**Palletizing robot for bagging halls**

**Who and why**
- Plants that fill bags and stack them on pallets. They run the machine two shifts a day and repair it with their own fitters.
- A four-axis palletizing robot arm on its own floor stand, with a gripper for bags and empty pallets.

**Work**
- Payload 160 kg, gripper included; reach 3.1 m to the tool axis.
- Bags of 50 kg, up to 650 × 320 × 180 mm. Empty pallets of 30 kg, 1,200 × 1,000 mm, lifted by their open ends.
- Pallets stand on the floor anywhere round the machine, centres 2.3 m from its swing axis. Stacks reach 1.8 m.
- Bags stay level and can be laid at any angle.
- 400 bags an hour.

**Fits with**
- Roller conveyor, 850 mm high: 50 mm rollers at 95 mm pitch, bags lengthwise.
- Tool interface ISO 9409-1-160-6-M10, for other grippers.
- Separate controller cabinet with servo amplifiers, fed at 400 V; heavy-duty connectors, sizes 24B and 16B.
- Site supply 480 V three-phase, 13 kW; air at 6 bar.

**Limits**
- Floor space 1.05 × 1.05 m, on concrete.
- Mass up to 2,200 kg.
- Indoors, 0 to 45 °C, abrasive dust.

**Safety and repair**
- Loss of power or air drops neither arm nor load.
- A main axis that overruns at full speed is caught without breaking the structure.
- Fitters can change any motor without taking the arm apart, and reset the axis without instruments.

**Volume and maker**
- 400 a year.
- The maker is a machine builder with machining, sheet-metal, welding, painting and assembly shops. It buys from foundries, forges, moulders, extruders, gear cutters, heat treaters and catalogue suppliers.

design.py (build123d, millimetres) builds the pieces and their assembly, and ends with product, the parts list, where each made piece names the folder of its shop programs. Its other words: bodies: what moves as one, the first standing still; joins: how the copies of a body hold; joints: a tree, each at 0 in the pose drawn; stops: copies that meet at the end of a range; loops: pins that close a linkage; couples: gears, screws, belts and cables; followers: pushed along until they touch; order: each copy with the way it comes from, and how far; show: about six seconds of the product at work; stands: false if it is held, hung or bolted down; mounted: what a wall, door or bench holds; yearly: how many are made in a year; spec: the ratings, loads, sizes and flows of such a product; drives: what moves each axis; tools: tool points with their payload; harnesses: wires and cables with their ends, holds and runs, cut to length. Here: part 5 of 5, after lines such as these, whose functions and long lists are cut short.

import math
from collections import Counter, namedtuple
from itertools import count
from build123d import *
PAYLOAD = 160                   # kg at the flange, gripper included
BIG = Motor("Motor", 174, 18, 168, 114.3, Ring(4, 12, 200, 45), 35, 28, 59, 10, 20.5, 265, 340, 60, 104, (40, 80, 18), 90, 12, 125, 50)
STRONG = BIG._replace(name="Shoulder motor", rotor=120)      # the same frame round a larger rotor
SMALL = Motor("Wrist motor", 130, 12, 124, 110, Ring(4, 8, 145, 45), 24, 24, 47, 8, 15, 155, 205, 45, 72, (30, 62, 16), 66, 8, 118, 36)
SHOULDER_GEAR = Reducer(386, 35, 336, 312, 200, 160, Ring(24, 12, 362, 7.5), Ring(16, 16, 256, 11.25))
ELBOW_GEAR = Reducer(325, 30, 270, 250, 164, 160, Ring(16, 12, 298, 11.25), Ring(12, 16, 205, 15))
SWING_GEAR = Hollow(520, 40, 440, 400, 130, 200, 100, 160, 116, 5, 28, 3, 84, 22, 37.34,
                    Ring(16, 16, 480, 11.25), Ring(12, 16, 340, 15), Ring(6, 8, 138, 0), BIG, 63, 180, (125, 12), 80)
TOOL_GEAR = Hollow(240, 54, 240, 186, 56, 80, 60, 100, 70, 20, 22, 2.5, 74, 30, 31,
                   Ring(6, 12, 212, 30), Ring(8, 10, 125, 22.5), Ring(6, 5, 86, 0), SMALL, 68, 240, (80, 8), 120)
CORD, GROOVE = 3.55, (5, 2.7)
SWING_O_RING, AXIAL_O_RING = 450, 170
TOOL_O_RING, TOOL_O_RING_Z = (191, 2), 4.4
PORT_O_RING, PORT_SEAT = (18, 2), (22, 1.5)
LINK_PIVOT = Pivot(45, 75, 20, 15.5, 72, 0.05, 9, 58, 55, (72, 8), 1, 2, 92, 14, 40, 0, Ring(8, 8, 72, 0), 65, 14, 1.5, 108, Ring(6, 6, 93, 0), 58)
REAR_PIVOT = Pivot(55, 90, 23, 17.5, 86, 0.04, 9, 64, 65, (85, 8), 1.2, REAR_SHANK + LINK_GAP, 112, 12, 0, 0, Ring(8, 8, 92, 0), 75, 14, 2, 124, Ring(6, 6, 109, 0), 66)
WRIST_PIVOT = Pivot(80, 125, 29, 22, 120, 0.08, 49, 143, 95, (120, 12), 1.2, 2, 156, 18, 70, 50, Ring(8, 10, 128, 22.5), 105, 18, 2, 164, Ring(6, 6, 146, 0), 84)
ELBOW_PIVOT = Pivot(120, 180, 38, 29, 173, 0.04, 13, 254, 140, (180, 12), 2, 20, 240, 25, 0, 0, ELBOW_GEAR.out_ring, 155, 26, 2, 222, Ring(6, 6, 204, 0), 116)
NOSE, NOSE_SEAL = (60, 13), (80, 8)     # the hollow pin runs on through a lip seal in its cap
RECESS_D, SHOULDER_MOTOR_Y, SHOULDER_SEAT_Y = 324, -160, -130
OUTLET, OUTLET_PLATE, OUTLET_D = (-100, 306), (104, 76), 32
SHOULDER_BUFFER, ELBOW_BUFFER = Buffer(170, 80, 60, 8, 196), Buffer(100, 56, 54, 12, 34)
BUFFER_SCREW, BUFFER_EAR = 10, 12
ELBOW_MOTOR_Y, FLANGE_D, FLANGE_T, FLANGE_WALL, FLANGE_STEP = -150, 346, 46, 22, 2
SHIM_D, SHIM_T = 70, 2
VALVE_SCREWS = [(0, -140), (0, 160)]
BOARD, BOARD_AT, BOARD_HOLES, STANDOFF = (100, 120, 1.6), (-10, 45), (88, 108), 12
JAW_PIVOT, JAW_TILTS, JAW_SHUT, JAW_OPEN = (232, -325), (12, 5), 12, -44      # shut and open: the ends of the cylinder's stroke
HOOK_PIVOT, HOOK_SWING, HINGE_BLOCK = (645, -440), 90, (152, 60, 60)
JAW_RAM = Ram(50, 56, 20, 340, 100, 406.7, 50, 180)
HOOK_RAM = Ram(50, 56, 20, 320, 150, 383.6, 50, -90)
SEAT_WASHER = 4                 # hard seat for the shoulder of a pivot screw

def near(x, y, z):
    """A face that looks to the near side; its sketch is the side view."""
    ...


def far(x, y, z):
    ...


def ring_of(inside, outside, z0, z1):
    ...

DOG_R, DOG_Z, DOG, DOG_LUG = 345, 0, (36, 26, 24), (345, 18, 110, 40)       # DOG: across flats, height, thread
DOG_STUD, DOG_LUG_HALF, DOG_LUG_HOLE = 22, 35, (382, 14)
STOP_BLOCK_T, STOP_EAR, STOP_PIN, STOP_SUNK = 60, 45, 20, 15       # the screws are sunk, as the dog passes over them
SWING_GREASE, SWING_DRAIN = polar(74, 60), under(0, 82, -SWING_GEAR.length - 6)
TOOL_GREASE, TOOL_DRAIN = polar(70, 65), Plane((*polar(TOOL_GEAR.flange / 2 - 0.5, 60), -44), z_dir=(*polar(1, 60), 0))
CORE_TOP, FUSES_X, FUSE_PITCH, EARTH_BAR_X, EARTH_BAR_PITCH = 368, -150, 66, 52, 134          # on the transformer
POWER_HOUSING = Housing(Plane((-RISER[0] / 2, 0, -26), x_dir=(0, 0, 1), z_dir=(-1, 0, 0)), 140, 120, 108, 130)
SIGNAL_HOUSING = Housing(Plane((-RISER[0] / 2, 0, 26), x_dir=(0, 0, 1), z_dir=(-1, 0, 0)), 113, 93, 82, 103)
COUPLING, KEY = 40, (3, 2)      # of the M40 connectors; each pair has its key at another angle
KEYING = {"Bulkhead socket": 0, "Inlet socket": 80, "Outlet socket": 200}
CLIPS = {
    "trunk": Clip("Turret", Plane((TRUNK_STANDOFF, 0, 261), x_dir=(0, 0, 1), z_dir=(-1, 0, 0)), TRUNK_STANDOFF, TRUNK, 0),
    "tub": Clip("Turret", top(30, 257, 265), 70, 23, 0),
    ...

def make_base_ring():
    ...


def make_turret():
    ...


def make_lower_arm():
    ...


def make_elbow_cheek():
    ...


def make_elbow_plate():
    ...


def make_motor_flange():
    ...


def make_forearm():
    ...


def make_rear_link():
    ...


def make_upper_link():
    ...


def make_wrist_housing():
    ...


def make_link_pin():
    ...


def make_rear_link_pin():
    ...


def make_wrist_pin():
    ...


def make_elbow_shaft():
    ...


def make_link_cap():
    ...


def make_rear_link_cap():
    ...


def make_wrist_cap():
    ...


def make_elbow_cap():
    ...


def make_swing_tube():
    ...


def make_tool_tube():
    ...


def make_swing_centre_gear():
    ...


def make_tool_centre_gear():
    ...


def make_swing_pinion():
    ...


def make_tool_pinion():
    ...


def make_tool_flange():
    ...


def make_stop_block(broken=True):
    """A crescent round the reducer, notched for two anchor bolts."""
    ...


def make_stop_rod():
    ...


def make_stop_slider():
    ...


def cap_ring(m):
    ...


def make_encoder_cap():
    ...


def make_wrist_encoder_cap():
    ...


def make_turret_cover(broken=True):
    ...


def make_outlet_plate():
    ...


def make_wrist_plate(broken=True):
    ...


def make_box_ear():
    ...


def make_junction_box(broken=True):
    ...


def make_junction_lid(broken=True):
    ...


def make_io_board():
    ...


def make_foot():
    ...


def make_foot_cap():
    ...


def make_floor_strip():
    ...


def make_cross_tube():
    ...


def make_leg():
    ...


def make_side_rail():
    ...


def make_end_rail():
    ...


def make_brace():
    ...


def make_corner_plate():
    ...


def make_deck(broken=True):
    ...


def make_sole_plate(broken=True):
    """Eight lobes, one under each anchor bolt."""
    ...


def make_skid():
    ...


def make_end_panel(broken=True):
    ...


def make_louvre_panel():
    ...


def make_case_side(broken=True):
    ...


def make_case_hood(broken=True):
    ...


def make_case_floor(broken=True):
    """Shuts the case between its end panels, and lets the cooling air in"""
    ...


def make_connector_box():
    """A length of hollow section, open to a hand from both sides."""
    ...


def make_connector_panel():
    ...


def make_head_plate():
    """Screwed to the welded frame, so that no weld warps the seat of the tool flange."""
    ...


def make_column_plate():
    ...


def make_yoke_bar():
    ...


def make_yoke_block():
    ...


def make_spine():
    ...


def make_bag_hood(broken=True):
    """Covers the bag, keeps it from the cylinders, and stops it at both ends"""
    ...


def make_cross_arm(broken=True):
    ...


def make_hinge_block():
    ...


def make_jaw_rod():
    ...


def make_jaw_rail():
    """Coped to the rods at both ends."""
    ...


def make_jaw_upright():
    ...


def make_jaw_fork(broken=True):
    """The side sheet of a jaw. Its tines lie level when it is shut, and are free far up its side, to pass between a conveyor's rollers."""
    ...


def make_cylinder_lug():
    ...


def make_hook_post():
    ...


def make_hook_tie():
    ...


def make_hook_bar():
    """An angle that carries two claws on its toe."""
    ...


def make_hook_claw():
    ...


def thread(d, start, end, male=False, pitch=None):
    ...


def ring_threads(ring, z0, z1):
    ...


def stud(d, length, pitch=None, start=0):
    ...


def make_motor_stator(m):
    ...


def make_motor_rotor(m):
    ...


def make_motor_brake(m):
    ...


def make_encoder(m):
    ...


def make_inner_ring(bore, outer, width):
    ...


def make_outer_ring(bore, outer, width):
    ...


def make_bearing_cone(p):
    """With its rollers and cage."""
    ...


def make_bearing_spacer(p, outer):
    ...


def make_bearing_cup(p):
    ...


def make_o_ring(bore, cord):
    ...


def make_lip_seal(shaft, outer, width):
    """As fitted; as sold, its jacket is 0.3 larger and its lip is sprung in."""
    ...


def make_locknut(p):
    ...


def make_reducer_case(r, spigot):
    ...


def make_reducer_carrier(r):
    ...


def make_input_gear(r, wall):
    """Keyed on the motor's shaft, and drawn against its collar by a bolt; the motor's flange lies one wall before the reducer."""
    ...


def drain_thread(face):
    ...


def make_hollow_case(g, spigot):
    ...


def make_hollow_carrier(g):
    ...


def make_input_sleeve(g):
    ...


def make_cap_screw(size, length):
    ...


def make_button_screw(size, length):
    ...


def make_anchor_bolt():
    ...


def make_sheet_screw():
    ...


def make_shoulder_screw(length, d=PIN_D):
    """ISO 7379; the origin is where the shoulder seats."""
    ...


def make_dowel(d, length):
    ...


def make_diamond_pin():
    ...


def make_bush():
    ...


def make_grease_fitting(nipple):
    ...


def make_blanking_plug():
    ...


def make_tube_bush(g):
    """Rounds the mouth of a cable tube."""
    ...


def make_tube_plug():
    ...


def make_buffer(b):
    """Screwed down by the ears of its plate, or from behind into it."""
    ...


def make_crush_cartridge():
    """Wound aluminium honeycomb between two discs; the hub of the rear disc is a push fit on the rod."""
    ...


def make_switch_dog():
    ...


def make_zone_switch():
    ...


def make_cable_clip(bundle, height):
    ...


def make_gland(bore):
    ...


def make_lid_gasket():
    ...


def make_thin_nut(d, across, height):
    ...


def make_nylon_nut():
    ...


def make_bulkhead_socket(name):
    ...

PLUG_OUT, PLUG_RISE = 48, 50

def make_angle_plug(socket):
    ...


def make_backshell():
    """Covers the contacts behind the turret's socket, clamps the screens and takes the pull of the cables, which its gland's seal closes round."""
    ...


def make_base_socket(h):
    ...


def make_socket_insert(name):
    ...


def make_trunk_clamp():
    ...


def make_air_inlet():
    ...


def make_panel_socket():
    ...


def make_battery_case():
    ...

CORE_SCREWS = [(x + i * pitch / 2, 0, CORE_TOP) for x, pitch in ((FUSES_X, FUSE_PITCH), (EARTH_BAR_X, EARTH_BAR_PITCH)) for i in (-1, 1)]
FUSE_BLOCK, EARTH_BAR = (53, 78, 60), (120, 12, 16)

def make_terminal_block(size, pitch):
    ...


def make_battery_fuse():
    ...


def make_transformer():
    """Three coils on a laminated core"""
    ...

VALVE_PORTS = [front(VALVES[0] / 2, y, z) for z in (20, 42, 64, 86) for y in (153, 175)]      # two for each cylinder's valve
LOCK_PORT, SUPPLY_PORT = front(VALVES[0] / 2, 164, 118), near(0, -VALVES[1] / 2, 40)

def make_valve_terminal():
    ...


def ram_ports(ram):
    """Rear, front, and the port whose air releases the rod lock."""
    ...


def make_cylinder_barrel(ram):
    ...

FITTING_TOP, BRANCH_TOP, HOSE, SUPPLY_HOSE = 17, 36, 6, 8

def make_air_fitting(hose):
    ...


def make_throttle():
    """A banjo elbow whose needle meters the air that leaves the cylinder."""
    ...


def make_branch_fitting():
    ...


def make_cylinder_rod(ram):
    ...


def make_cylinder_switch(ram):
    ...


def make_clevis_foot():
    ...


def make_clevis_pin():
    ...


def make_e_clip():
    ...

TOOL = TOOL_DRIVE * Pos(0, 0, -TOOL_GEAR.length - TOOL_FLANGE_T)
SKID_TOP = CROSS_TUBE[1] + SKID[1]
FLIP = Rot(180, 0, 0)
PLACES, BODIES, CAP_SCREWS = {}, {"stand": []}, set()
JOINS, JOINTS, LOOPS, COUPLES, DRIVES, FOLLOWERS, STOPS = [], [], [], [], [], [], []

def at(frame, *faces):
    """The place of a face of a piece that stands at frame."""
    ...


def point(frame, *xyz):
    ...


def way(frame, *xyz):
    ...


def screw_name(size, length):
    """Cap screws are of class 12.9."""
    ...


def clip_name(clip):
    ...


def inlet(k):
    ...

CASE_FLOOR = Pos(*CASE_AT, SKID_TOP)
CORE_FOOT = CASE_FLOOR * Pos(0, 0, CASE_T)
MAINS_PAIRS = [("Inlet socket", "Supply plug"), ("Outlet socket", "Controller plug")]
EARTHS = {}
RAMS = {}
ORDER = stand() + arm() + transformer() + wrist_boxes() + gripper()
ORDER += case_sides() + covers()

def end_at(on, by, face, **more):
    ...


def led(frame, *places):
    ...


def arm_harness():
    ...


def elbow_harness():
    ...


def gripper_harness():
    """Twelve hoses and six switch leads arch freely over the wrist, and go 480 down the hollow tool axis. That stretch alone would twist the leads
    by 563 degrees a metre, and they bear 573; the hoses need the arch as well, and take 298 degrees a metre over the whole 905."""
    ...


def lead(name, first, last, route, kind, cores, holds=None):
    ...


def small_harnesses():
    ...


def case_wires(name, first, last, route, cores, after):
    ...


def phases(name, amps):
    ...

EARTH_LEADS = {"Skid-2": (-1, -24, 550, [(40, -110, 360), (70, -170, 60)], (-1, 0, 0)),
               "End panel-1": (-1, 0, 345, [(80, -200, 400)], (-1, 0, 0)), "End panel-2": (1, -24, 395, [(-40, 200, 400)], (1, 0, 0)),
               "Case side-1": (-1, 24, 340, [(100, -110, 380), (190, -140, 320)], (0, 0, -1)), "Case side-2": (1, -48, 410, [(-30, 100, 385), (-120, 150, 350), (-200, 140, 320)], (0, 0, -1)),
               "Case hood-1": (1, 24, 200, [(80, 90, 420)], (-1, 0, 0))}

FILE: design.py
def mains_harnesses():
    """Inlet, fuses, primary; secondary, outlet. The secondary's star point, both sockets, each panel and the stand have their own lead to the earth bar."""
    floor, earth, harnesses = CORE_FOOT, [("PE", "green-yellow", 0)], []

    def terminal(on, side, x, y, z):
        return end_at(on, "ferrule", at(floor, (far if side > 0 else near)(x, side * y, z)), pitch=17.5, row=[1, 0, 0])

    def bar(side, x):
        return terminal("Earth bar-1", side, EARTH_BAR_X + x, EARTH_BAR[1] / 2, CORE_TOP + EARTH_BAR[2] / 2)

    fuse_in, fuse_out = (terminal("Mains fuses-1", side, FUSES_X, FUSE_BLOCK[1] / 2, CORE_TOP + 25) for side in (-1, 1))
    primary, secondary = (terminal("Transformer-1", 1, x, 50, CORE_TOP - 40) for x in (FUSES_X, -FUSES_X))
    harnesses.append(case_wires("Primary", fuse_out, primary, [130, *led(floor, (FUSES_X, 95, CORE_TOP - 8))], phases("FUSED", 16), "@transformer"))
    star = terminal("Transformer-1", 1, EARTH_BAR_X + 60, 50, CORE_TOP - 40)
    harnesses.append(case_wires("Star point", bar(1, 48), star, [160, *led(floor, (EARTH_BAR_X + 54, 90, CORE_TOP - 10))], earth, "@transformer"))
    for k, (name, amps, block, pe, lengths) in enumerate((("Mains", 16, fuse_in, bar(-1, -48), (240, 360)), ("Secondary", 19, secondary, bar(1, 0), (220, 315)))):
        half, cores, (socket, plug) = CASE_FLOOR * Rot(0, 0, 180 * k), phases(name.upper(), amps), (f"{piece}-1" for piece in MAINS_PAIRS[k])
        live, safe = (end_at(socket, "solder", inlet(k) * Pos(0, y, -14) * FLIP, pitch=8, row=[1, 0, 0]) for y in ((-5, 8) if k == 0 else (5, -8)))
        harnesses += [case_wires(name, live, block, lengths[:1], cores, plug), case_wires(f"{name} earth", safe, pe, lengths[1:], earth, plug),
                      lead(f"{name} cable", end_at(socket, "M40 4", at(inlet(k), far(0, PLUG_RISE, PLUG_OUT)), drawn=plug),
                           {"by": "open", "at": point(half, 60, -520, 8 - SKID_TOP), "out": way(half, -0.8, 0.6, 0)},
                           [595, *led(half, (-205, -335, 120), (-110, -410, -20))], "4x6 cable", cores + earth)]
    for piece, (side, x, length, route, out) in EARTH_LEADS.items():
        on, face = EARTHS[piece]
        ring = {"on": on, "by": "ring M6", "at": point(face), "out": list(out), "row": way(face)}
        harnesses.append(case_wires(f"Earth of {piece}", bar(side, x), ring, [length, *led(floor, *route)], earth, "@case hood" if "Case" in piece else "Controller plug-1"))
    return harnesses


HARNESSES = [arm_harness(), elbow_harness(), gripper_harness(), *small_harnesses(), *mains_harnesses()]

# ================================================================== the product
IRON, A356, AL6061 = "ductile iron", "aluminium A356", "aluminium 6061-T6"
S235, S355, DC01, C45 = "mild steel S235", "structural steel S355", "steel DC01", "steel C45"
CRMO, MNCR = "alloy steel 42CrMo4", "case-hardening steel 16MnCr5"
YELLOW, PALE_YELLOW, BOX_YELLOW, RED = "#e9c81e paint", "#cdbd78 paint", "#e9e292 paint", "#cf2f45 plastic"
STAND_GREY, DECK_GREY, GRIPPER_GREY, BLACK, BLACKENED = "#3c4447 paint", "#62686a paint", "#30333d paint", "#1c1d1f paint", "blackened steel"
SERVO = "AC servo motor 5.5 kW, stall torque 38 N m at 23 A, top speed 4000 rpm, with 70 N m brake and absolute encoder"
SHOULDER_SERVO = "AC servo motor 9 kW, stall torque 53 N m at 36 A, top speed 4500 rpm, with 70 N m brake and absolute encoder"
WRIST_SERVO = "AC servo motor 2.5 kW, stall torque 12 N m at 7 A, top speed 4000 rpm, with 12 N m brake and absolute encoder"
SWING_REDUCER = "hollow cycloidal reducer with main bearings, 4900 N m, 37.34:1"
SHOULDER_REDUCER = "cycloidal reducer with main bearings, 9000 N m, 203.52:1"
ELBOW_REDUCER = "cycloidal reducer with main bearings, 4900 N m, 159:1"
TOOL_REDUCER = "hollow cycloidal reducer with main bearings, 980 N m, 31:1"
JAW_CYLINDER = "air cylinder, bore 50, stroke 100, 6 bar, with spring-applied rod lock of 2000 N, rear eye and rod clevis"
HOOK_CYLINDER = "air cylinder, bore 50, stroke 150, 6 bar, with spring-applied rod lock of 2000 N, rear eye and rod clevis"
VALVE_TERMINAL = "valve terminal, 6 bar, 24 V 2 W coils: four 5/2 impulse valves wired in two pairs, and one 3/2 spring-return valve, normally vented"
POWER_CONNECTOR = "heavy-duty socket 24B: five modules of three 40 A contacts (690 V, to 10 mm2), one of twelve 10 A contacts (250 V, to 2.5 mm2), with earth and screen rail"
SIGNAL_CONNECTOR = "heavy-duty socket 16B, 250 V, 72 contacts of 10 A, with screen rail"


def nut_thread(d, height, pitch):
    return [thread(d, (0, 0, 0), (0, 0, height), pitch=pitch)]


def port_threads(faces):
    return [thread(10, face.origin, face.offset(-9).origin, pitch=1) for face in faces]


JAWS_SHUT, JAWS_OPEN = ({name: tilt - angle for name, tilt in zip(RAMS, JAW_TILTS)} for angle in (JAW_SHUT, JAW_OPEN))


def move(seconds, swing, shoulder, elbow, tool, hand=None):
    return {"move": {"swing": swing, "shoulder": shoulder, "elbow": elbow, "tool": tool, **(hand or {})}, "seconds": seconds}


def servo_parts(m, bought, *grams):
    parts = {"stator": (BLACK, []), "rotor": ("steel", [thread(m.end_screw, (0, 0, -m.reach), (0, 0, 28 - m.reach))]),
             "brake": (BLACK, ring_threads(cap_ring(m), m.brake, m.brake - 14)), "encoder": ("black plastic", []),
             "bearing inner ring": ("steel", []), "bearing outer ring": ("steel", [])}
    return {f"{m.name} {part}": {"bought": bought, "finish": finish, "grams": weight, **({"threads": threads} if threads else {})}
            for (part, (finish, threads)), weight in zip(parts.items(), grams)}


def pivot_parts(kind, p, number, nut, bearing_grams, seal_grams, nut_grams):
    bearing = f"taper roller bearing {number}, {p.bore}x{p.outer}x{p.width}"
    return {f"{kind} bearing cone": {"bought": bearing, "finish": "steel", "grams": round(0.6 * bearing_grams)},
            f"{kind} bearing cup": {"bought": bearing, "finish": "steel", "grams": round(0.4 * bearing_grams)},
            **{f"{kind} {ring} spacer": {"bought": f"{ring} spacer, ground to suit, of the matched pair {number} DB", "finish": "steel", "material": "bearing steel 100Cr6"}
               for ring in ("cone", "cup") if f"{kind} {ring} spacer" in PLACES},
            f"{kind} lip seal": {"bought": f"lip seal DIN 3760 {p.collar}x{p.seal[0]}x{p.seal[1]}", "finish": "black rubber", "grams": seal_grams, "material": "rubber NBR"},
            f"{kind} locknut": {"bought": f"bearing locknut with locking screw {nut} M{p.bore}x{p.pitch}", "finish": "steel", "grams": nut_grams,
                                "threads": nut_thread(p.bore, p.nut_height, p.pitch)}}


def connector_pair(socket, plug, socket_name, plug_name, plug_finish):
    return {socket: {"bought": f"{socket_name}, keyed at {KEYING[socket]} degrees", "finish": "nickel", "grams": 110, "threads": stud(OUTLET_D, 14, 1.5) + stud(COUPLING, 12, 1.5, 16)},
            plug: {"bought": f"{plug_name}, keyed at {KEYING[socket]} degrees", "finish": plug_finish, "grams": 260, "threads": [thread(COUPLING, (0, 0, 4), (0, 0, 16), pitch=1.5)]}}


def copies(piece, shape):
    return [place * shape for place in PLACES[piece]]


if __name__ == "__main__":
    assembly = Compound(children=[
        *copies("Foot", make_foot()),  # Foot
        *copies("Foot cap", make_foot_cap()),  # Foot cap
        *copies("Floor strip", make_floor_strip()),  # Floor strip
        *copies("Cross tube", make_cross_tube()),  # Cross tube
        *copies("Skid", make_skid()),  # Skid
        *copies("Leg", make_leg()),  # Leg
        *copies("Brace", make_brace()),  # Brace
        *copies("Side rail", make_side_rail()),  # Side rail
        *copies("End rail", make_end_rail()),  # End rail
        *copies("Corner plate", make_corner_plate()),  # Corner plate
        *copies("Deck", make_deck()),  # Deck
        *copies("Sole plate", make_sole_plate()),  # Sole plate
        *copies("End panel", make_end_panel()),  # End panel
        *copies("Louvre panel", make_louvre_panel()),  # Louvre panel
        *copies("Case hood", make_case_hood()),  # Case hood
        *copies("Case side", make_case_side()),  # Case side
        *copies("Case floor", make_case_floor()),  # Case floor
        *copies("Connector box", make_connector_box()),  # Connector box
        *copies("Connector panel", make_connector_panel()),  # Connector panel
        *copies("Base ring", make_base_ring()),  # Base ring
        *copies("Turret", make_turret()),  # Turret
        *copies("Lower arm", make_lower_arm()),  # Lower arm
        *copies("Elbow cheek", make_elbow_cheek()),  # Elbow cheek
        *copies("Elbow plate", make_elbow_plate()),  # Elbow plate
        *copies("Motor flange", make_motor_flange()),  # Motor flange
        *copies("Forearm", make_forearm()),  # Forearm
        *copies("Rear link", make_rear_link()),  # Rear link
        *copies("Upper link", make_upper_link()),  # Upper link
        *copies("Wrist housing", make_wrist_housing()),  # Wrist housing
        *copies("Link pin", make_link_pin()),  # Link pin
        *copies("Rear link pin", make_rear_link_pin()),  # Rear link pin
        *copies("Wrist pin", make_wrist_pin()),  # Wrist pin
        *copies("Elbow shaft", make_elbow_shaft()),  # Elbow shaft
        *copies("Link cap", make_link_cap()),  # Link cap

        *copies("Rear link cap", make_rear_link_cap()),  # Rear link cap
        *copies("Wrist cap", make_wrist_cap()),  # Wrist cap
        *copies("Elbow cap", make_elbow_cap()),  # Elbow cap
        *copies("Swing cable tube", make_swing_tube()),  # Swing cable tube
        *copies("Tool cable tube", make_tool_tube()),  # Tool cable tube
        *copies("Swing centre gear", make_swing_centre_gear()),  # Swing centre gear
        *copies("Tool centre gear", make_tool_centre_gear()),  # Tool centre gear
        *copies("Swing pinion", make_swing_pinion()),  # Swing pinion
        *copies("Tool pinion", make_tool_pinion()),  # Tool pinion
        *copies("Tool flange", make_tool_flange()),  # Tool flange
        *copies("Stop block", make_stop_block()),  # Stop block
        *copies("Stop rod", make_stop_rod()),  # Stop rod
        *copies("Stop slider", make_stop_slider()),  # Stop slider
        *copies("Encoder cap", make_encoder_cap()),  # Encoder cap
        *copies("Wrist encoder cap", make_wrist_encoder_cap()),  # Wrist encoder cap
        *copies("Turret cover", make_turret_cover()),  # Turret cover
        *copies("Outlet plate", make_outlet_plate()),  # Outlet plate
        *copies("Wrist plate", make_wrist_plate()),  # Wrist plate
        *copies("Junction box", make_junction_box()),  # Junction box
        *copies("Box ear", make_box_ear()),  # Box ear
        *copies("Junction box lid", make_junction_lid()),  # Junction box lid
        *copies("IO board", make_io_board()),  # IO board
        *copies("Head plate", make_head_plate()),  # Head plate
        *copies("Column plate", make_column_plate()),  # Column plate
        *copies("Yoke bar", make_yoke_bar()),  # Yoke bar
        *copies("Yoke block", make_yoke_block()),  # Yoke block
        *copies("Spine", make_spine()),  # Spine
        *copies("Bag hood", make_bag_hood()),  # Bag hood
        *copies("Cross arm", make_cross_arm()),  # Cross arm
        *copies("Hinge block", make_hinge_block()),  # Hinge block
        *copies("Jaw rod", make_jaw_rod()),  # Jaw rod
        *copies("Jaw rail", make_jaw_rail()),  # Jaw rail
        *copies("Jaw upright", make_jaw_upright()),  # Jaw upright
        *copies("Jaw fork", make_jaw_fork()),  # Jaw fork
        *copies("Cylinder lug", make_cylinder_lug()),  # Cylinder lug
        *copies("Hook post", make_hook_post()),  # Hook post
        *copies("Hook tie", make_hook_tie()),  # Hook tie
        *copies("Hook bar", make_hook_bar()),  # Hook bar
        *copies("Hook claw", make_hook_claw()),  # Hook claw
        *copies("Motor stator", make_motor_stator(BIG)),  # Motor stator
        *copies("Motor rotor", make_motor_rotor(BIG)),  # Motor rotor
        *copies("Motor brake", make_motor_brake(BIG)),  # Motor brake
        *copies("Motor encoder", make_encoder(BIG)),  # Motor encoder
        *copies("Motor bearing inner ring", make_inner_ring(*BIG.bearing)),  # Motor bearing inner ring
        *copies("Motor bearing outer ring", make_outer_ring(*BIG.bearing)),  # Motor bearing outer ring
        *copies("Shoulder motor stator", make_motor_stator(STRONG)),  # Shoulder motor stator
        *copies("Shoulder motor rotor", make_motor_rotor(STRONG)),  # Shoulder motor rotor
        *copies("Shoulder motor brake", make_motor_brake(STRONG)),  # Shoulder motor brake
        *copies("Shoulder motor encoder", make_encoder(STRONG)),  # Shoulder motor encoder
        *copies("Shoulder motor bearing inner ring", make_inner_ring(*STRONG.bearing)),  # Shoulder motor bearing inner ring
        *copies("Shoulder motor bearing outer ring", make_outer_ring(*STRONG.bearing)),  # Shoulder motor bearing outer ring
        *copies("Wrist motor stator", make_motor_stator(SMALL)),  # Wrist motor stator
        *copies("Wrist motor rotor", make_motor_rotor(SMALL)),  # Wrist motor rotor
        *copies("Wrist motor brake", make_motor_brake(SMALL)),  # Wrist motor brake
        *copies("Wrist motor encoder", make_encoder(SMALL)),  # Wrist motor encoder
        *copies("Wrist motor bearing inner ring", make_inner_ring(*SMALL.bearing)),  # Wrist motor bearing inner ring
        *copies("Wrist motor bearing outer ring", make_outer_ring(*SMALL.bearing)),  # Wrist motor bearing outer ring
        *copies("Shoulder reducer case", make_reducer_case(SHOULDER_GEAR, 4)),  # Shoulder reducer case
        *copies("Shoulder reducer carrier", make_reducer_carrier(SHOULDER_GEAR)),  # Shoulder reducer carrier
        *copies("Shoulder reducer input gear", make_input_gear(SHOULDER_GEAR, SHOULDER_SEAT_Y - SHOULDER_MOTOR_Y)),  # Shoulder reducer input gear
        *copies("Elbow reducer case", make_reducer_case(ELBOW_GEAR, 0)),  # Elbow reducer case
        *copies("Elbow reducer carrier", make_reducer_carrier(ELBOW_GEAR)),  # Elbow reducer carrier
        *copies("Elbow reducer input gear", make_input_gear(ELBOW_GEAR, FLANGE_WALL)),  # Elbow reducer input gear
        *copies("Swing reducer case", make_hollow_case(SWING_GEAR, SWING_GEAR.barrel)),  # Swing reducer case
        *copies("Swing reducer carrier", make_hollow_carrier(SWING_GEAR)),  # Swing reducer carrier
        *copies("Swing reducer input sleeve", make_input_sleeve(SWING_GEAR)),  # Swing reducer input sleeve
        *copies("Tool reducer case", make_hollow_case(TOOL_GEAR, TOOL_GEAR.carrier + 8)),  # Tool reducer case
        *copies("Tool reducer carrier", make_hollow_carrier(TOOL_GEAR)),  # Tool reducer carrier
        *copies("Tool reducer input sleeve", make_input_sleeve(TOOL_GEAR)),  # Tool reducer input sleeve
        *copies("Swing tube seal", make_lip_seal(SWING_GEAR.tube, *SWING_GEAR.seal)),  # Swing tube seal
        *copies("Tool tube seal", make_lip_seal(TOOL_GEAR.tube, *TOOL_GEAR.seal)),  # Tool tube seal
        *copies("Wrist cap seal", make_lip_seal(NOSE[0], *NOSE_SEAL)),  # Wrist cap seal
        *copies("Swing tube bush", make_tube_bush(SWING_GEAR)),  # Swing tube bush
        *copies("Tool tube bush", make_tube_bush(TOOL_GEAR)),  # Tool tube bush
        *copies("O-ring 125x3.55", make_o_ring(BIG.o_ring, CORD)),  # O-ring 125x3.55
        *copies("O-ring 118x3.55", make_o_ring(SMALL.o_ring, CORD)),  # O-ring 118x3.55
        *copies("O-ring 170x3.55", make_o_ring(AXIAL_O_RING, CORD)),  # O-ring 170x3.55
        *copies("O-ring 450x3.55", make_o_ring(SWING_O_RING, CORD)),  # O-ring 450x3.55
        *copies("O-ring 191x2", make_o_ring(*TOOL_O_RING)),  # O-ring 191x2
        *copies("O-ring 18x2", make_o_ring(*PORT_O_RING)),  # O-ring 18x2
        *copies("Swing pinion washer", ring_of(13, 44, 0, 8)),  # Swing pinion washer
        *copies("Tool pinion washer", ring_of(8.4, 32, 0, 3)),  # Tool pinion washer
        *copies("Link bearing cone", make_bearing_cone(LINK_PIVOT)),  # Link bearing cone
        *copies("Link bearing cup", make_bearing_cup(LINK_PIVOT)),  # Link bearing cup
        *copies("Link cone spacer", make_bearing_spacer(LINK_PIVOT, False)),  # Link cone spacer
        *copies("Link cup spacer", make_bearing_spacer(LINK_PIVOT, True)),  # Link cup spacer
        *copies("Link lip seal", make_lip_seal(LINK_PIVOT.collar, *LINK_PIVOT.seal)),  # Link lip seal
        *copies("Link locknut", make_locknut(LINK_PIVOT)),  # Link locknut
        *copies("Rear link bearing cone", make_bearing_cone(REAR_PIVOT)),  # Rear link bearing cone
        *copies("Rear link bearing cup", make_bearing_cup(REAR_PIVOT)),  # Rear link bearing cup
        *copies("Rear link cone spacer", make_bearing_spacer(REAR_PIVOT, False)),  # Rear link cone spacer
        *copies("Rear link cup spacer", make_bearing_spacer(REAR_PIVOT, True)),  # Rear link cup spacer
        *copies("Rear link lip seal", make_lip_seal(REAR_PIVOT.collar, *REAR_PIVOT.seal)),  # Rear link lip seal
        *copies("Rear link locknut", make_locknut(REAR_PIVOT)),  # Rear link locknut
        *copies("Wrist bearing cone", make_bearing_cone(WRIST_PIVOT)),  # Wrist bearing cone
        *copies("Wrist bearing cup", make_bearing_cup(WRIST_PIVOT)),  # Wrist bearing cup
        *copies("Wrist cone spacer", make_bearing_spacer(WRIST_PIVOT, False)),  # Wrist cone spacer
        *copies("Wrist cup spacer", make_bearing_spacer(WRIST_PIVOT, True)),  # Wrist cup spacer
        *copies("Wrist lip seal", make_lip_seal(WRIST_PIVOT.collar, *WRIST_PIVOT.seal)),  # Wrist lip seal
        *copies("Wrist locknut", make_locknut(WRIST_PIVOT)),  # Wrist locknut
        *copies("Elbow bearing cone", make_bearing_cone(ELBOW_PIVOT)),  # Elbow bearing cone
        *copies("Elbow bearing cup", make_bearing_cup(ELBOW_PIVOT)),  # Elbow bearing cup
        *copies("Elbow cone spacer", make_bearing_spacer(ELBOW_PIVOT, False)),  # Elbow cone spacer
        *copies("Elbow lip seal", make_lip_seal(ELBOW_PIVOT.collar, *ELBOW_PIVOT.seal)),  # Elbow lip seal
        *copies("Elbow locknut", make_locknut(ELBOW_PIVOT)),  # Elbow locknut
        *copies("Grease nipple", make_grease_fitting(True)),  # Grease nipple
        *copies("Drain plug", make_grease_fitting(False)),  # Drain plug
        *copies("Shoulder buffer", make_buffer(SHOULDER_BUFFER)),  # Shoulder buffer
        *copies("Elbow buffer", make_buffer(ELBOW_BUFFER)),  # Elbow buffer
        *copies("Swing buffer", make_crush_cartridge()),  # Swing buffer
        *copies("Shoulder screw 20x50, thread lock", make_shoulder_screw(50, STOP_PIN)),  # Shoulder screw 20x50, thread lock
        *copies("Switch dog", make_switch_dog()),  # Switch dog
        *copies("Zone switch", make_zone_switch()),  # Zone switch
        *copies("Cable clip 11x15", make_cable_clip(11, 15)),  # Cable clip 11x15
        *copies("Cable clip 14x15", make_cable_clip(14, 15)),  # Cable clip 14x15
        *copies("Cable clip 16x50", make_cable_clip(16, 50)),  # Cable clip 16x50
        *copies("Cable clip 23x50", make_cable_clip(23, 50)),  # Cable clip 23x50
        *copies("Cable clip 23x70", make_cable_clip(23, 70)),  # Cable clip 23x70
        *copies("Cable clip 23x170", make_cable_clip(23, 170)),  # Cable clip 23x170
        *copies("Cable clip 28x100", make_cable_clip(28, 100)),  # Cable clip 28x100
        *copies("Cable clip 35x100", make_cable_clip(35, 100)),  # Cable clip 35x100
        *copies("Cable clip 35x180", make_cable_clip(35, 180)),  # Cable clip 35x180
        *copies("Cable clip 37x96", make_cable_clip(37, 96)),  # Cable clip 37x96
        *copies("Cable bush", ring_of(23, WRIST_PIVOT.hollow + 3, 0, 20)),  # Cable bush
        *copies("Lead gland", make_gland(3.8)),  # Lead gland
        *copies("Valve cable gland", make_gland(5.9)),  # Valve cable gland
        *copies("Cable gland", make_gland(8.4)),  # Cable gland
        *copies("Blanked gland", make_gland(0)),  # Blanked gland
        *copies("Lid gasket", make_lid_gasket()),  # Lid gasket
        *copies("Gland nut M16", make_thin_nut(16, 20, 5)),  # Gland nut M16
        *copies("Socket nut M32", make_thin_nut(OUTLET_D, 36, 5)),  # Socket nut M32
        *copies("Bulkhead socket", make_bulkhead_socket("Bulkhead socket")),  # Bulkhead socket
        *copies("Backshell", make_backshell()),  # Backshell
        *copies("Inlet socket", make_bulkhead_socket("Inlet socket")),  # Inlet socket
        *copies("Outlet socket", make_bulkhead_socket("Outlet socket")),  # Outlet socket
        *copies("Harness plug", make_angle_plug("Bulkhead socket")),  # Harness plug
        *copies("Supply plug", make_angle_plug("Inlet socket")),  # Supply plug
        *copies("Controller plug", make_angle_plug("Outlet socket")),  # Controller plug
        *copies("Power socket", make_base_socket(POWER_HOUSING)),  # Power socket
        *copies("Power insert", make_socket_insert("Power insert")),  # Power insert
        *copies("Brake insert", make_socket_insert("Brake insert")),  # Brake insert
        *copies("Earth rail", make_socket_insert("Earth rail")),  # Earth rail
        *copies("Signal socket", make_base_socket(SIGNAL_HOUSING)),  # Signal socket
        *copies("Signal insert", make_socket_insert("Signal insert")),  # Signal insert
        *copies("Air inlet", make_air_inlet()),  # Air inlet
        *copies("Trunk clamp", make_trunk_clamp()),  # Trunk clamp
        *copies("Panel socket", make_panel_socket()),  # Panel socket
        *copies("Battery case", make_battery_case()),  # Battery case
        *copies("Earth stud", ring_of(0, 6, 0, 12)),  # Earth stud
        *copies("Earth nut", make_nylon_nut()),  # Earth nut
        *copies("Box stud", ring_of(0, 6, 0, 20)),  # Box stud
        *copies("Box nut", make_nylon_nut()),  # Box nut
        *copies("Diamond pin", make_diamond_pin()),  # Diamond pin
        *copies("Blanking plug", make_blanking_plug()),  # Blanking plug
        *copies("Tube plug", make_tube_plug()),  # Tube plug
        *copies("Transformer", make_transformer()),  # Transformer
        *copies("Mains fuses", make_terminal_block(FUSE_BLOCK, FUSE_PITCH)),  # Mains fuses
        *copies("Earth bar", make_terminal_block(EARTH_BAR, EARTH_BAR_PITCH)),  # Earth bar
        *copies("Battery fuse", make_battery_fuse()),  # Battery fuse
        *copies("Valve terminal", make_valve_terminal()),  # Valve terminal
        *copies("Standoff", ring_of(3, 4.2, 0, STANDOFF)),  # Standoff
        *copies("Jaw cylinder barrel", make_cylinder_barrel(JAW_RAM)),  # Jaw cylinder barrel
        *copies("Jaw cylinder rod", make_cylinder_rod(JAW_RAM)),  # Jaw cylinder rod
        *copies("Jaw cylinder switch", make_cylinder_switch(JAW_RAM)),  # Jaw cylinder switch
        *copies("Hook cylinder barrel", make_cylinder_barrel(HOOK_RAM)),  # Hook cylinder barrel
        *copies("Hook cylinder rod", make_cylinder_rod(HOOK_RAM)),  # Hook cylinder rod
        *copies("Hook cylinder switch", make_cylinder_switch(HOOK_RAM)),  # Hook cylinder switch
        *copies("Clevis foot", make_clevis_foot()),  # Clevis foot
        *copies("Clevis pin", make_clevis_pin()),  # Clevis pin
        *copies("E-clip", make_e_clip()),  # E-clip
        *copies("Pivot bush", make_bush()),  # Pivot bush
        *copies("Seat washer", ring_of(10.1, 25, 0, SEAT_WASHER)),  # Seat washer
        *copies("Shoulder screw 12x20, thread lock", make_shoulder_screw(20)),  # Shoulder screw 12x20, thread lock
        *copies("Shoulder screw 12x50, thread lock", make_shoulder_screw(50)),  # Shoulder screw 12x50, thread lock
        *copies("Dowel 12x36", make_dowel(12, 36)),  # Dowel 12x36
        *copies("Dowel 10x24", make_dowel(10, 24)),  # Dowel 10x24
        *copies("Levelling shim", ring_of(21, SHIM_D, 0, SHIM_T)),  # Levelling shim
        *copies("Anchor bolt", make_anchor_bolt()),  # Anchor bolt
        *copies("Anchor washer", ring_of(21, 37, 0, 3)),  # Anchor washer
        *copies("Sheet screw", make_sheet_screw()),  # Sheet screw
        *copies("Tool pinion screw, thread lock", make_button_screw(8, 20)),  # Tool pinion screw, thread lock
        *copies("Hood screw, thread lock", make_button_screw(6, 16)),  # Hood screw, thread lock
        *copies("Vent screw, thread lock", make_button_screw(8, 10)),  # Vent screw, thread lock
        *copies("Swing pinion screw, thread lock", make_button_screw(12, 30)),  # Swing pinion screw, thread lock
        *copies("Supply fitting", make_air_fitting(SUPPLY_HOSE)),  # Supply fitting
        *copies("Air fitting", make_air_fitting(HOSE)),  # Air fitting
        *copies("Branch fitting", make_branch_fitting()),  # Branch fitting
        *copies("Flow control", make_throttle()),  # Flow control
        *copies("Cap screw M3x8, nylon patch", make_cap_screw(3, 8)),  # Cap screw M3x8, nylon patch
        *copies("Cap screw M4x12, nylon patch", make_cap_screw(4, 12)),  # Cap screw M4x12, nylon patch
        *copies("Cap screw M5x10, thread lock", make_cap_screw(5, 10)),  # Cap screw M5x10, thread lock
        *copies("Cap screw M5x12, thread lock", make_cap_screw(5, 12)),  # Cap screw M5x12, thread lock
        *copies("Cap screw M5x16, thread lock", make_cap_screw(5, 16)),  # Cap screw M5x16, thread lock
        *copies("Cap screw M5x25, thread lock", make_cap_screw(5, 25)),  # Cap screw M5x25, thread lock
        *copies("Cap screw M6x12, thread lock", make_cap_screw(6, 12)),  # Cap screw M6x12, thread lock
        *copies("Cap screw M6x16, thread lock", make_cap_screw(6, 16)),  # Cap screw M6x16, thread lock
        *copies("Cap screw M6x20, thread lock", make_cap_screw(6, 20)),  # Cap screw M6x20, thread lock
        *copies("Cap screw M8x25, thread lock", make_cap_screw(8, 25)),  # Cap screw M8x25, thread lock
        *copies("Cap screw M8x30, thread lock", make_cap_screw(8, 30)),  # Cap screw M8x30, thread lock
        *copies("Cap screw M8x35, thread lock", make_cap_screw(8, 35)),  # Cap screw M8x35, thread lock
        *copies("Cap screw M8x55, thread lock", make_cap_screw(8, 55)),  # Cap screw M8x55, thread lock
        *copies("Cap screw M10x25, thread lock", make_cap_screw(10, 25)),  # Cap screw M10x25, thread lock
        *copies("Cap screw M10x35, thread lock", make_cap_screw(10, 35)),  # Cap screw M10x35, thread lock
        *copies("Cap screw M10x65, thread lock", make_cap_screw(10, 65)),  # Cap screw M10x65, thread lock
        *copies("Cap screw M12x30, thread lock", make_cap_screw(12, 30)),  # Cap screw M12x30, thread lock
        *copies("Cap screw M12x35, thread lock", make_cap_screw(12, 35)),  # Cap screw M12x35, thread lock
        *copies("Cap screw M12x55, thread lock", make_cap_screw(12, 55)),  # Cap screw M12x55, thread lock
        *copies("Cap screw M12x60, thread lock", make_cap_screw(12, 60)),  # Cap screw M12x60, thread lock
        *copies("Cap screw M12x70, thread lock", make_cap_screw(12, 70)),  # Cap screw M12x70, thread lock
        *copies("Cap screw M16x60, thread lock", make_cap_screw(16, 60)),  # Cap screw M16x60, thread lock
        *copies("Cap screw M16x65, thread lock", make_cap_screw(16, 65)),  # Cap screw M16x65, thread lock
        *copies("Cap screw M16x70, thread lock", make_cap_screw(16, 70)),  # Cap screw M16x70, thread lock
        *copies("Cap screw M16x130, thread lock", make_cap_screw(16, 130)),  # Cap screw M16x130, thread lock
        *copies("Cap screw M20x70, thread lock", make_cap_screw(20, 70)),  # Cap screw M20x70, thread lock
    ])

product = {
    "name": "Four-axis palletizing industrial robot arm, 160 kg, on a stand, with bag gripper",
    "yearly": 400,
    "pieces": {
        "Foot": {"folder": "foot", "material": S235, "finish": PALE_YELLOW},
        "Foot cap": {"folder": "foot_cap", "material": S235, "finish": PALE_YELLOW},
        "Floor strip": {"folder": "floor_strip", "material": S235, "finish": PALE_YELLOW},
        "Cross tube": {"folder": "cross_tube", "material": S235, "finish": STAND_GREY},
        "Skid": {"folder": "skid", "material": S235, "finish": STAND_GREY},
        "Leg": {"folder": "leg", "material": S235, "finish": STAND_GREY},
        "Brace": {"folder": "brace", "material": S235, "finish": STAND_GREY},
        "Side rail": {"folder": "side_rail", "material": S235, "finish": STAND_GREY},
        "End rail": {"folder": "end_rail", "material": S235, "finish": STAND_GREY},
        "Corner plate": {"folder": "corner_plate", "material": S235, "finish": "#8d9092 paint"},
        "Deck": {"folder": "deck", "material": S235, "finish": DECK_GREY},
        "Sole plate": {"folder": "sole_plate", "material": S235, "finish": DECK_GREY},
        "End panel": {"folder": "end_panel", "material": DC01, "finish": BLACK},
        "Louvre panel": {"folder": "louvre_panel", "material": DC01, "finish": BLACK},
        "Case hood": {"folder": "case_hood", "material": DC01, "finish": BLACK},
        "Case side": {"folder": "case_side", "material": DC01, "finish": BLACK},
        "Case floor": {"folder": "case_floor", "material": "galvanised steel DX51D", "finish": "zinc steel"},
        "Connector box": {"folder": "connector_box", "material": S235, "finish": BLACK},
        "Connector panel": {"folder": "connector_panel", "material": DC01, "finish": BLACK},
        "Base ring": {"folder": "base_ring", "material": IRON, "finish": DECK_GREY},
        "Turret": {"folder": "turret", "material": IRON, "finish": YELLOW},
        "Lower arm": {"folder": "lower_arm", "material": IRON, "finish": YELLOW},
        "Elbow cheek": {"folder": "elbow_cheek", "material": IRON, "finish": YELLOW},
        "Elbow plate": {"folder": "elbow_plate", "material": A356, "finish": YELLOW},
        "Motor flange": {"folder": "motor_flange", "material": IRON, "finish": YELLOW},
        "Forearm": {"folder": "forearm", "material": A356, "finish": YELLOW},
        "Rear link": {"folder": "rear_link", "material": IRON, "finish": YELLOW},
        "Upper link": {"folder": "upper_link", "material": A356, "finish": YELLOW},
        "Wrist housing": {"folder": "wrist_housing", "material": A356, "finish": YELLOW},
        "Link pin": {"folder": "link_pin", "material": CRMO, "finish": YELLOW},
        "Rear link pin": {"folder": "rear_link_pin", "material": CRMO, "finish": BLACKENED},
        "Wrist pin": {"folder": "wrist_pin", "material": CRMO, "finish": "steel"},
        "Elbow shaft": {"folder": "elbow_shaft", "material": CRMO, "finish": BLACK},
        "Link cap": {"folder": "link_cap", "material": C45, "finish": BLACKENED},
        "Rear link cap": {"folder": "rear_link_cap", "material": C45, "finish": BLACKENED},
        "Wrist cap": {"folder": "wrist_cap", "material": C45, "finish": BLACKENED},
        "Elbow cap": {"folder": "elbow_cap", "material": C45, "finish": BLACKENED},
        "Swing cable tube": {"folder": "swing_tube", "material": S355, "finish": BLACKENED},
        "Tool cable tube": {"folder": "tool_tube", "material": S355, "finish": BLACKENED},
        "Swing centre gear": {"folder": "swing_centre_gear", "material": MNCR, "finish": "steel"},
        "Tool centre gear": {"folder": "tool_centre_gear", "material": MNCR, "finish": "steel"},
        "Swing pinion": {"folder": "swing_pinion", "material": MNCR, "finish": "steel"},
        "Tool pinion": {"folder": "tool_pinion", "material": MNCR, "finish": "steel"},
        "Tool flange": {"folder": "tool_flange", "material": C45, "finish": BLACKENED},
        "Stop block": {"folder": "stop_block", "material": S355, "finish": DECK_GREY},
        "Stop rod": {"folder": "stop_rod", "material": CRMO, "finish": BLACKENED},
        "Stop slider": {"folder": "stop_slider", "material": C45, "finish": BLACKENED},
        "Encoder cap": {"folder": "encoder_cap", "material": "PC-ABS", "finish": RED},
        "Wrist encoder cap": {"folder": "wrist_encoder_cap", "material": "PC-ABS", "finish": RED},
        "Turret cover": {"folder": "turret_cover", "material": S235, "finish": YELLOW},
        "Outlet plate": {"folder": "outlet_plate", "material": S235, "finish": YELLOW},
        "Wrist plate": {"folder": "wrist_plate", "material": AL6061, "finish": "#d59a55 paint"},
        "Junction box": {"folder": "junction_box", "material": DC01, "finish": BOX_YELLOW},
        "Box ear": {"folder": "box_ear", "material": DC01, "finish": BOX_YELLOW},
        "Junction box lid": {"folder": "junction_lid", "material": DC01, "finish": BOX_YELLOW},
        "IO board": {"folder": "io_board", "material": "FR4", "finish": "green plastic"},
        "Head plate": {"folder": "head_plate", "material": AL6061, "finish": GRIPPER_GREY},
        "Column plate": {"folder": "column_plate", "material": AL6061, "finish": GRIPPER_GREY},
        "Yoke bar": {"folder": "yoke_bar", "material": AL6061, "finish": GRIPPER_GREY},
        "Yoke block": {"folder": "yoke_block", "material": AL6061, "finish": GRIPPER_GREY},
        "Spine": {"folder": "spine", "material": AL6061, "finish": GRIPPER_GREY},
        "Bag hood": {"folder": "bag_hood", "material": "aluminium 5052-H32", "finish": "aluminium"},
        "Cross arm": {"folder": "cross_arm", "material": AL6061, "finish": GRIPPER_GREY},
        "Hinge block": {"folder": "hinge_block", "material": AL6061, "finish": GRIPPER_GREY},
        "Jaw rod": {"folder": "jaw_rod", "material": AL6061, "finish": "aluminium"},
        "Jaw rail": {"folder": "jaw_rail", "material": AL6061, "finish": "aluminium"},
        "Jaw upright": {"folder": "jaw_upright", "material": AL6061, "finish": "aluminium"},
        "Jaw fork": {"folder": "jaw_fork", "material": "aluminium 5052-H32", "finish": "aluminium"},
        "Cylinder lug": {"folder": "cylinder_lug", "material": AL6061, "finish": "aluminium"},
        "Hook post": {"folder": "hook_post", "material": AL6061, "finish": GRIPPER_GREY},
        "Hook tie": {"folder": "hook_tie", "material": AL6061, "finish": GRIPPER_GREY},
        "Hook bar": {"folder": "hook_bar", "material": AL6061, "finish": "#85868c paint"},
        "Hook claw": {"folder": "hook_claw", "material": AL6061, "finish": "aluminium"},
        **servo_parts(BIG, SERVO, 21000, 11000, 6000, 500, 150, 220),
        **servo_parts(STRONG, SHOULDER_SERVO, 22000, 14500, 6000, 500, 150, 220),
        **servo_parts(SMALL, WRIST_SERVO, 6000, 3200, 2000, 400, 80, 120),
        "Shoulder reducer case": {"bought": SHOULDER_REDUCER, "finish": BLACKENED, "grams": 32000},
        "Shoulder reducer carrier": {"bought": SHOULDER_REDUCER, "finish": BLACKENED, "grams": 85000, "threads": ring_threads(SHOULDER_GEAR.out_ring, SHOULDER_GEAR.length, SHOULDER_GEAR.length - 34)},
        "Shoulder reducer input gear": {"bought": SHOULDER_REDUCER, "finish": "steel", "grams": 2900},
        "Elbow reducer case": {"bought": ELBOW_REDUCER, "finish": BLACKENED, "grams": 16000},
        "Elbow reducer carrier": {"bought": ELBOW_REDUCER, "finish": BLACKENED, "grams": 39000, "threads": ring_threads(ELBOW_GEAR.out_ring, ELBOW_GEAR.length, ELBOW_GEAR.length - 34)},
        "Elbow reducer input gear": {"bought": ELBOW_REDUCER, "finish": "steel", "grams": 2300},
        "Swing reducer case": {"bought": SWING_REDUCER, "finish": BLACKENED, "grams": 43000},
        "Swing reducer carrier": {"bought": SWING_REDUCER, "finish": BLACKENED, "grams": 92000,
                                  "threads": [*ring_threads(SWING_GEAR.out_ring, -SWING_GEAR.length, 2 * SWING_GEAR.out_ring.size + 2 - SWING_GEAR.length), drain_thread(SWING_DRAIN)]},
        "Swing reducer input sleeve": {"bought": SWING_REDUCER, "finish": "steel", "grams": 6000, "threads": ring_threads(SWING_GEAR.gear_ring, SWING_GEAR.gear_z, SWING_GEAR.gear_z - 20)},
        "Tool reducer case": {"bought": TOOL_REDUCER, "finish": YELLOW, "grams": 7000, "threads": [drain_thread(TOOL_DRAIN)]},
        "Tool reducer carrier": {"bought": TOOL_REDUCER, "finish": BLACKENED, "grams": 9000, "threads": ring_threads(TOOL_GEAR.out_ring, -TOOL_GEAR.length, 2 * TOOL_GEAR.out_ring.size + 2 - TOOL_GEAR.length)},
        "Tool reducer input sleeve": {"bought": TOOL_REDUCER, "finish": "steel", "grams": 1700, "threads": ring_threads(TOOL_GEAR.gear_ring, TOOL_GEAR.gear_z, TOOL_GEAR.gear_z - 20)},
        "Swing tube seal": {"bought": "lip seal DIN 3760 100x125x12", "finish": "black rubber", "grams": 70, "material": "rubber NBR"},
        "Tool tube seal": {"bought": "lip seal DIN 3760 60x80x8", "finish": "black rubber", "grams": 25, "material": "rubber NBR"},
        "Wrist cap seal": {"bought": "lip seal DIN 3760 60x80x8", "finish": "black rubber", "grams": 25, "material": "rubber NBR"},
        "O-ring 125x3.55": {"bought": "ORING 125x3.55", "finish": "black rubber", "material": "rubber NBR"},
        "O-ring 118x3.55": {"bought": "ORING 118x3.55", "finish": "black rubber", "material": "rubber NBR"},
        "O-ring 170x3.55": {"bought": "ORING 170x3.55", "finish": "black rubber", "material": "rubber NBR"},
        "O-ring 450x3.55": {"bought": "ORING 450x3.55", "finish": "black rubber", "material": "rubber NBR"},
        "O-ring 191x2": {"bought": "ORING 191x2", "finish": "black rubber", "material": "rubber NBR"},
        "O-ring 18x2": {"bought": "ORING 18x2", "finish": "black rubber", "material": "rubber NBR"},
        "Swing pinion washer": {"bought": "shaft end washer 13x44x8", "finish": "steel", "grams": 87},
        "Tool pinion washer": {"bought": "shaft end washer 8.4x32x3", "finish": "steel", "grams": 18},
        **pivot_parts("Link", LINK_PIVOT, 32009, "KMK 9", 340, 20, 180),
        **pivot_parts("Rear link", REAR_PIVOT, 32011, "KMK 11", 560, 28, 210),
        **pivot_parts("Wrist", WRIST_PIVOT, 32016, "KMK 16", 1280, 70, 450),
        **pivot_parts("Elbow", ELBOW_PIVOT, 32024, "KMFE 24", 3300, 170, 1330),
        "Swing tube bush": {"bought": "push-in nylon end bush for tube of 90 bore", "finish": "black plastic", "grams": 32, "material": "PA6"},
        "Tool tube bush": {"bought": "push-in nylon end bush for tube of 50 bore", "finish": "black plastic", "grams": 18, "material": "PA6"},
        "Grease nipple": {"bought": "grease nipple M10", "finish": "zinc steel", "grams": 10, "threads": stud(10, 8)},
        "Drain plug": {"bought": "drain plug M10", "finish": "zinc steel", "grams": 10, "threads": stud(10, 8)},
        "Shoulder buffer": {"bought": "aluminium honeycomb crush block 170x80x60, pre-crushed, 14 MPa, on a steel plate with two ears", "finish": BLACK, "grams": 1300},
        "Elbow buffer": {"bought": "aluminium honeycomb crush block 100x56x54, pre-crushed, 16 MPa, on a tapped steel plate", "finish": BLACK, "grams": 600,
                         "threads": [thread(BUFFER_SCREW, (i * ELBOW_BUFFER.pitch / 2, 0, 0), (i * ELBOW_BUFFER.pitch / 2, 0, ELBOW_BUFFER.plate + 2)) for i in (-1, 1)]},
        "Swing buffer": {"bought": "aluminium honeycomb crush cartridge 64x135 for a 35 mm rod, pre-crushed, 100 kN over 95 mm", "finish": "aluminium", "grams": 260},
        "Shoulder screw 20x50, thread lock": {"bought": "shoulder screw ISO 7379 20x50 M16", "finish": BLACKENED, "grams": 220, "threads": stud(16, 22)},
        "Switch dog": {"bought": "hardened hexagon rest pad 36x26 with M24 stud, class 10.9", "finish": BLACKENED, "grams": 300, "threads": stud(DOG[2], DOG_STUD)},
        "Zone switch": {"bought": "inductive proximity switch, 24 V, 8 mm range, with lead", "finish": "black plastic", "grams": 160},
        **{clip_name(clip): {"bought": f"rubber-lined cable clip {clip.bundle} on a {clip.height} mm M8 stand-off", "finish": BLACKENED, "grams": 30 + clip.height, "threads": stud(8, 12)}
           for clip in CLIPS.values()},
        "Cable bush": {"bought": "split cable grommet 23x50", "finish": "black rubber", "grams": 35, "material": "rubber NBR"},
        "Lead gland": {"bought": "cable gland M16x1.5, clamping 2 to 6 mm", "finish": "black plastic", "grams": 9, "threads": stud(16, 8, 1.5)},
        "Valve cable gland": {"bought": "cable gland M16x1.5, clamping 2 to 6 mm", "finish": "black plastic", "grams": 9, "threads": stud(16, 8, 1.5)},
        "Cable gland": {"bought": "cable gland M16x1.5, clamping 5 to 10 mm", "finish": "black plastic", "grams": 9, "threads": stud(16, 8, 1.5)},
        "Blanked gland": {"bought": "cable gland M16x1.5 with blanking pin", "finish": "black plastic", "grams": 10, "threads": stud(16, 8, 1.5)},
        "Lid gasket": {"bought": "self-adhesive closed-cell EPDM foam tape 12x5", "finish": "black rubber", "grams": 10, "material": "foam"},
        "Gland nut M16": {"bought": "gland nut M16x1.5", "finish": "black plastic", "grams": 2, "threads": nut_thread(16, 5, 1.5)},
        "Socket nut M32": {"bought": "gland nut M32x1.5", "finish": "nickel", "grams": 14, "threads": nut_thread(OUTLET_D, 5, 1.5)},
        **connector_pair("Bulkhead socket", "Harness plug", "M40 hybrid bulkhead socket, 630 V, 4 power and 11 signal crimp sleeves", "M40 hybrid angle plug, 630 V, 4 power and 11 signal crimp pins", BLACK),
        "Backshell": {"bought": "EMC backshell M32x1.5, IP67, with screen clamp and cable gland, clamping 14 to 20 mm", "finish": "nickel", "grams": 140, "threads": nut_thread(OUTLET_D, 8, 1.5)},
        **connector_pair("Inlet socket", "Supply plug", "M40 power inlet, 630 V, 4 pins", "M40 power angle plug, 630 V, 4 sleeves", "aluminium"),
        **connector_pair("Outlet socket", "Controller plug", "M40 power outlet, 630 V, 4 sleeves", "M40 power angle plug, 630 V, 4 pins", "aluminium"),
        "Power socket": {"bought": POWER_CONNECTOR, "finish": "grey paint", "grams": 360},
        "Power insert": {"bought": POWER_CONNECTOR, "finish": "grey plastic", "grams": 60},
        "Brake insert": {"bought": POWER_CONNECTOR, "finish": "grey plastic", "grams": 12},
        "Earth rail": {"bought": POWER_CONNECTOR, "finish": "nickel", "grams": 20},
        "Signal socket": {"bought": SIGNAL_CONNECTOR, "finish": "grey paint", "grams": 300},
        "Signal insert": {"bought": SIGNAL_CONNECTOR, "finish": "grey plastic", "grams": 60},
        "Air inlet": {"bought": "bulkhead push-in air fitting for 8 mm hose, M16x1.5", "finish": "nickel", "grams": 40, "threads": stud(16, 12, 1.5)},
        "Trunk clamp": {"bought": "split flange cable clamp, rubber-lined, clamping 34 to 40 mm", "finish": "black plastic", "grams": 70},
        "Panel socket": {"bought": "M12 panel socket with M16 thread", "finish": "nickel", "grams": 20, "threads": stud(16, 10, 1.5)},
        "Battery case": {"bought": "encoder back-up battery case with four D cells under a lid", "finish": "black plastic", "grams": 700},
        "Earth stud": {"bought": "STUD M6x12"},
        "Earth nut": {"bought": "ISO7040 M6"},
        "Box stud": {"bought": "STUD M6x20"},
        "Box nut": {"bought": "ISO7040 M6"},
        "Diamond pin": {"bought": "diamond dowel pin 12x36, hardened and ground", "finish": "steel", "grams": 26},
        "Blanking plug": {"bought": "hexagon blanking plug M10", "finish": "black plastic", "grams": 4, "threads": stud(10, 10)},
        "Tube plug": {"bought": "ribbed plastic plug for tube 40x4", "finish": "grey plastic", "grams": 7},
        "Transformer": {"bought": "three-phase transformer 13 kVA, 480 V to 400 V, class H", "finish": "copper", "grams": 105000, "threads": [thread(5, s, (*s[:2], CORE_TOP - 12)) for s in CORE_SCREWS]},
        "Mains fuses": {"bought": "finger-safe three-pole fuse holder with 10x38 time-delay fuses, 20 A, 600 V", "finish": "grey plastic", "grams": 190},
        "Earth bar": {"bought": "brass earth terminal bar, ten ways", "finish": "brass", "grams": 185},
        "Battery fuse": {"bought": "panel fuse holder with 5x20 fuse, 500 mA", "finish": "black plastic", "grams": 12, "threads": stud(16, 10, 1.5)},
        "Valve terminal": {"bought": VALVE_TERMINAL, "finish": "#c9cace paint", "grams": 5500,
                           "threads": [thread(6, (*s, 0), (*s, 16)) for s in VALVE_SCREWS] + port_threads([*VALVE_PORTS, LOCK_PORT, SUPPLY_PORT])},
        "Standoff": {"bought": "STANDOFF M3x12"},
        "Jaw cylinder barrel": {"bought": JAW_CYLINDER, "finish": "aluminium", "grams": 1700, "threads": port_threads(ram_ports(JAW_RAM))},
        "Jaw cylinder rod": {"bought": JAW_CYLINDER, "finish": "chrome", "grams": 700},
        "Jaw cylinder switch": {"bought": "magnetic cylinder switch 24 V with lead, on a 56 mm band clip", "finish": "black plastic", "grams": 25},
        "Hook cylinder barrel": {"bought": HOOK_CYLINDER, "finish": "aluminium", "grams": 1550, "threads": port_threads(ram_ports(HOOK_RAM))},
        "Hook cylinder rod": {"bought": HOOK_CYLINDER, "finish": "chrome", "grams": 800},
        "Hook cylinder switch": {"bought": "magnetic cylinder switch 24 V with lead, on a 56 mm band clip", "finish": "black plastic", "grams": 25},
        "Clevis foot": {"bought": "clevis foot for a 12 mm pin", "finish": "zinc steel", "grams": 190},
        "Clevis pin": {"bought": "clevis pin 12x30 with groove", "finish": "zinc steel", "grams": 32},
        "E-clip": {"bought": "DIN6799 9"},

        "Pivot bush": {"bought": "flanged plain bush 12x14x6", "finish": "bronze", "grams": 5},
        "Seat washer": {"bought": "hardened precision washer 10.1x25x4", "finish": BLACKENED, "grams": 13},
        "Shoulder screw 12x20, thread lock": {"bought": "shoulder screw ISO 7379 12x20 M10", "finish": BLACKENED, "grams": 43, "threads": stud(10, 16)},
        "Shoulder screw 12x50, thread lock": {"bought": "shoulder screw ISO 7379 12x50 M10", "finish": BLACKENED, "grams": 70, "threads": stud(10, 16)},
        "Dowel 12x36": {"bought": "ISO2338 12x36"},
        "Dowel 10x24": {"bought": "ISO2338 10x24"},
        "Levelling shim": {"bought": "laminated stainless peel shim 21x70x2, in layers of 0.05", "finish": "steel", "grams": 55},
        "Anchor bolt": {"bought": "ISO4017 M20x65"},
        "Anchor washer": {"bought": "ISO7089 M20"},
        "Sheet screw": {"bought": "TAPPING 4.2x9.5"},
        "Tool pinion screw, thread lock": {"bought": "ISO7380 M8x20"},
        "Hood screw, thread lock": {"bought": "ISO7380 M6x16"},
        "Vent screw, thread lock": {"bought": "ISO7380 M8x10"},
        "Swing pinion screw, thread lock": {"bought": "button head socket screw M12x30, class 10.9", "finish": BLACKENED, "grams": 33, "threads": stud(12, 30)},
        "Supply fitting": {"bought": "push-in air fitting for 8 mm hose, M10x1", "finish": "nickel", "grams": 22, "threads": stud(10, 7, 1)},
        "Air fitting": {"bought": "push-in air fitting for 6 mm hose, M10x1", "finish": "nickel", "grams": 14, "threads": stud(10, 7, 1)},
        "Branch fitting": {"bought": "swivelling push-in branch fitting with four outlets for 6 mm hose, M10x1", "finish": "black plastic", "grams": 30, "threads": stud(10, 7, 1)},
        "Flow control": {"bought": "one-way flow control valve, meter-out, swivelling elbow for 6 mm hose, M10x1", "finish": "#3f7fb5 plastic", "grams": 22, "threads": stud(10, 7, 1)},
        **{screw_name(d, length): {"bought": f"ISO4762 M{d}x{length}", "finish": BLACKENED} for d, length in sorted(CAP_SCREWS)},
    },
    "bodies": BODIES,
    "joins": JOINS,
    "joints": JOINTS,
    "loops": LOOPS,
    "couples": COUPLES,
    "followers": FOLLOWERS,
    "stops": STOPS,
    "drives": DRIVES,
    "tools": [{"on": "Tool flange-1", "at": point(TOOL), "payload_kg": PAYLOAD}],
    "harnesses": HARNESSES,
    "order": ORDER,
    "show": [
        move(1.4, 0, 92, -45, 0, JAWS_OPEN | {"near hook": HOOK_SWING, "far hook": HOOK_SWING}),
        move(0.4, 0, 92, -45, 0, JAWS_SHUT),
        move(0.7, 0, 60, -10, 0),
        move(1.5, 100, 105, -55, -90),
        move(0.4, 100, 105, -55, -90, JAWS_OPEN),
        move(1.1, 40, 50, -12, 0),
        move(0.9, 0, 0, 0, 0, dict.fromkeys(RAMS, 0)),
    ],
    "stands": False,
    "mounted": ["Foot-1", "Foot-2", "Floor strip-1", "Floor strip-2"],      # by the site's four anchors, through the strips
    # The mass is an estimate: arm 1300 kg, stand 350, transformer and case 130, gripper and boxes 80.
    "spec": {"grams": 1860000, "volts": 480, "watts": 13000},
}
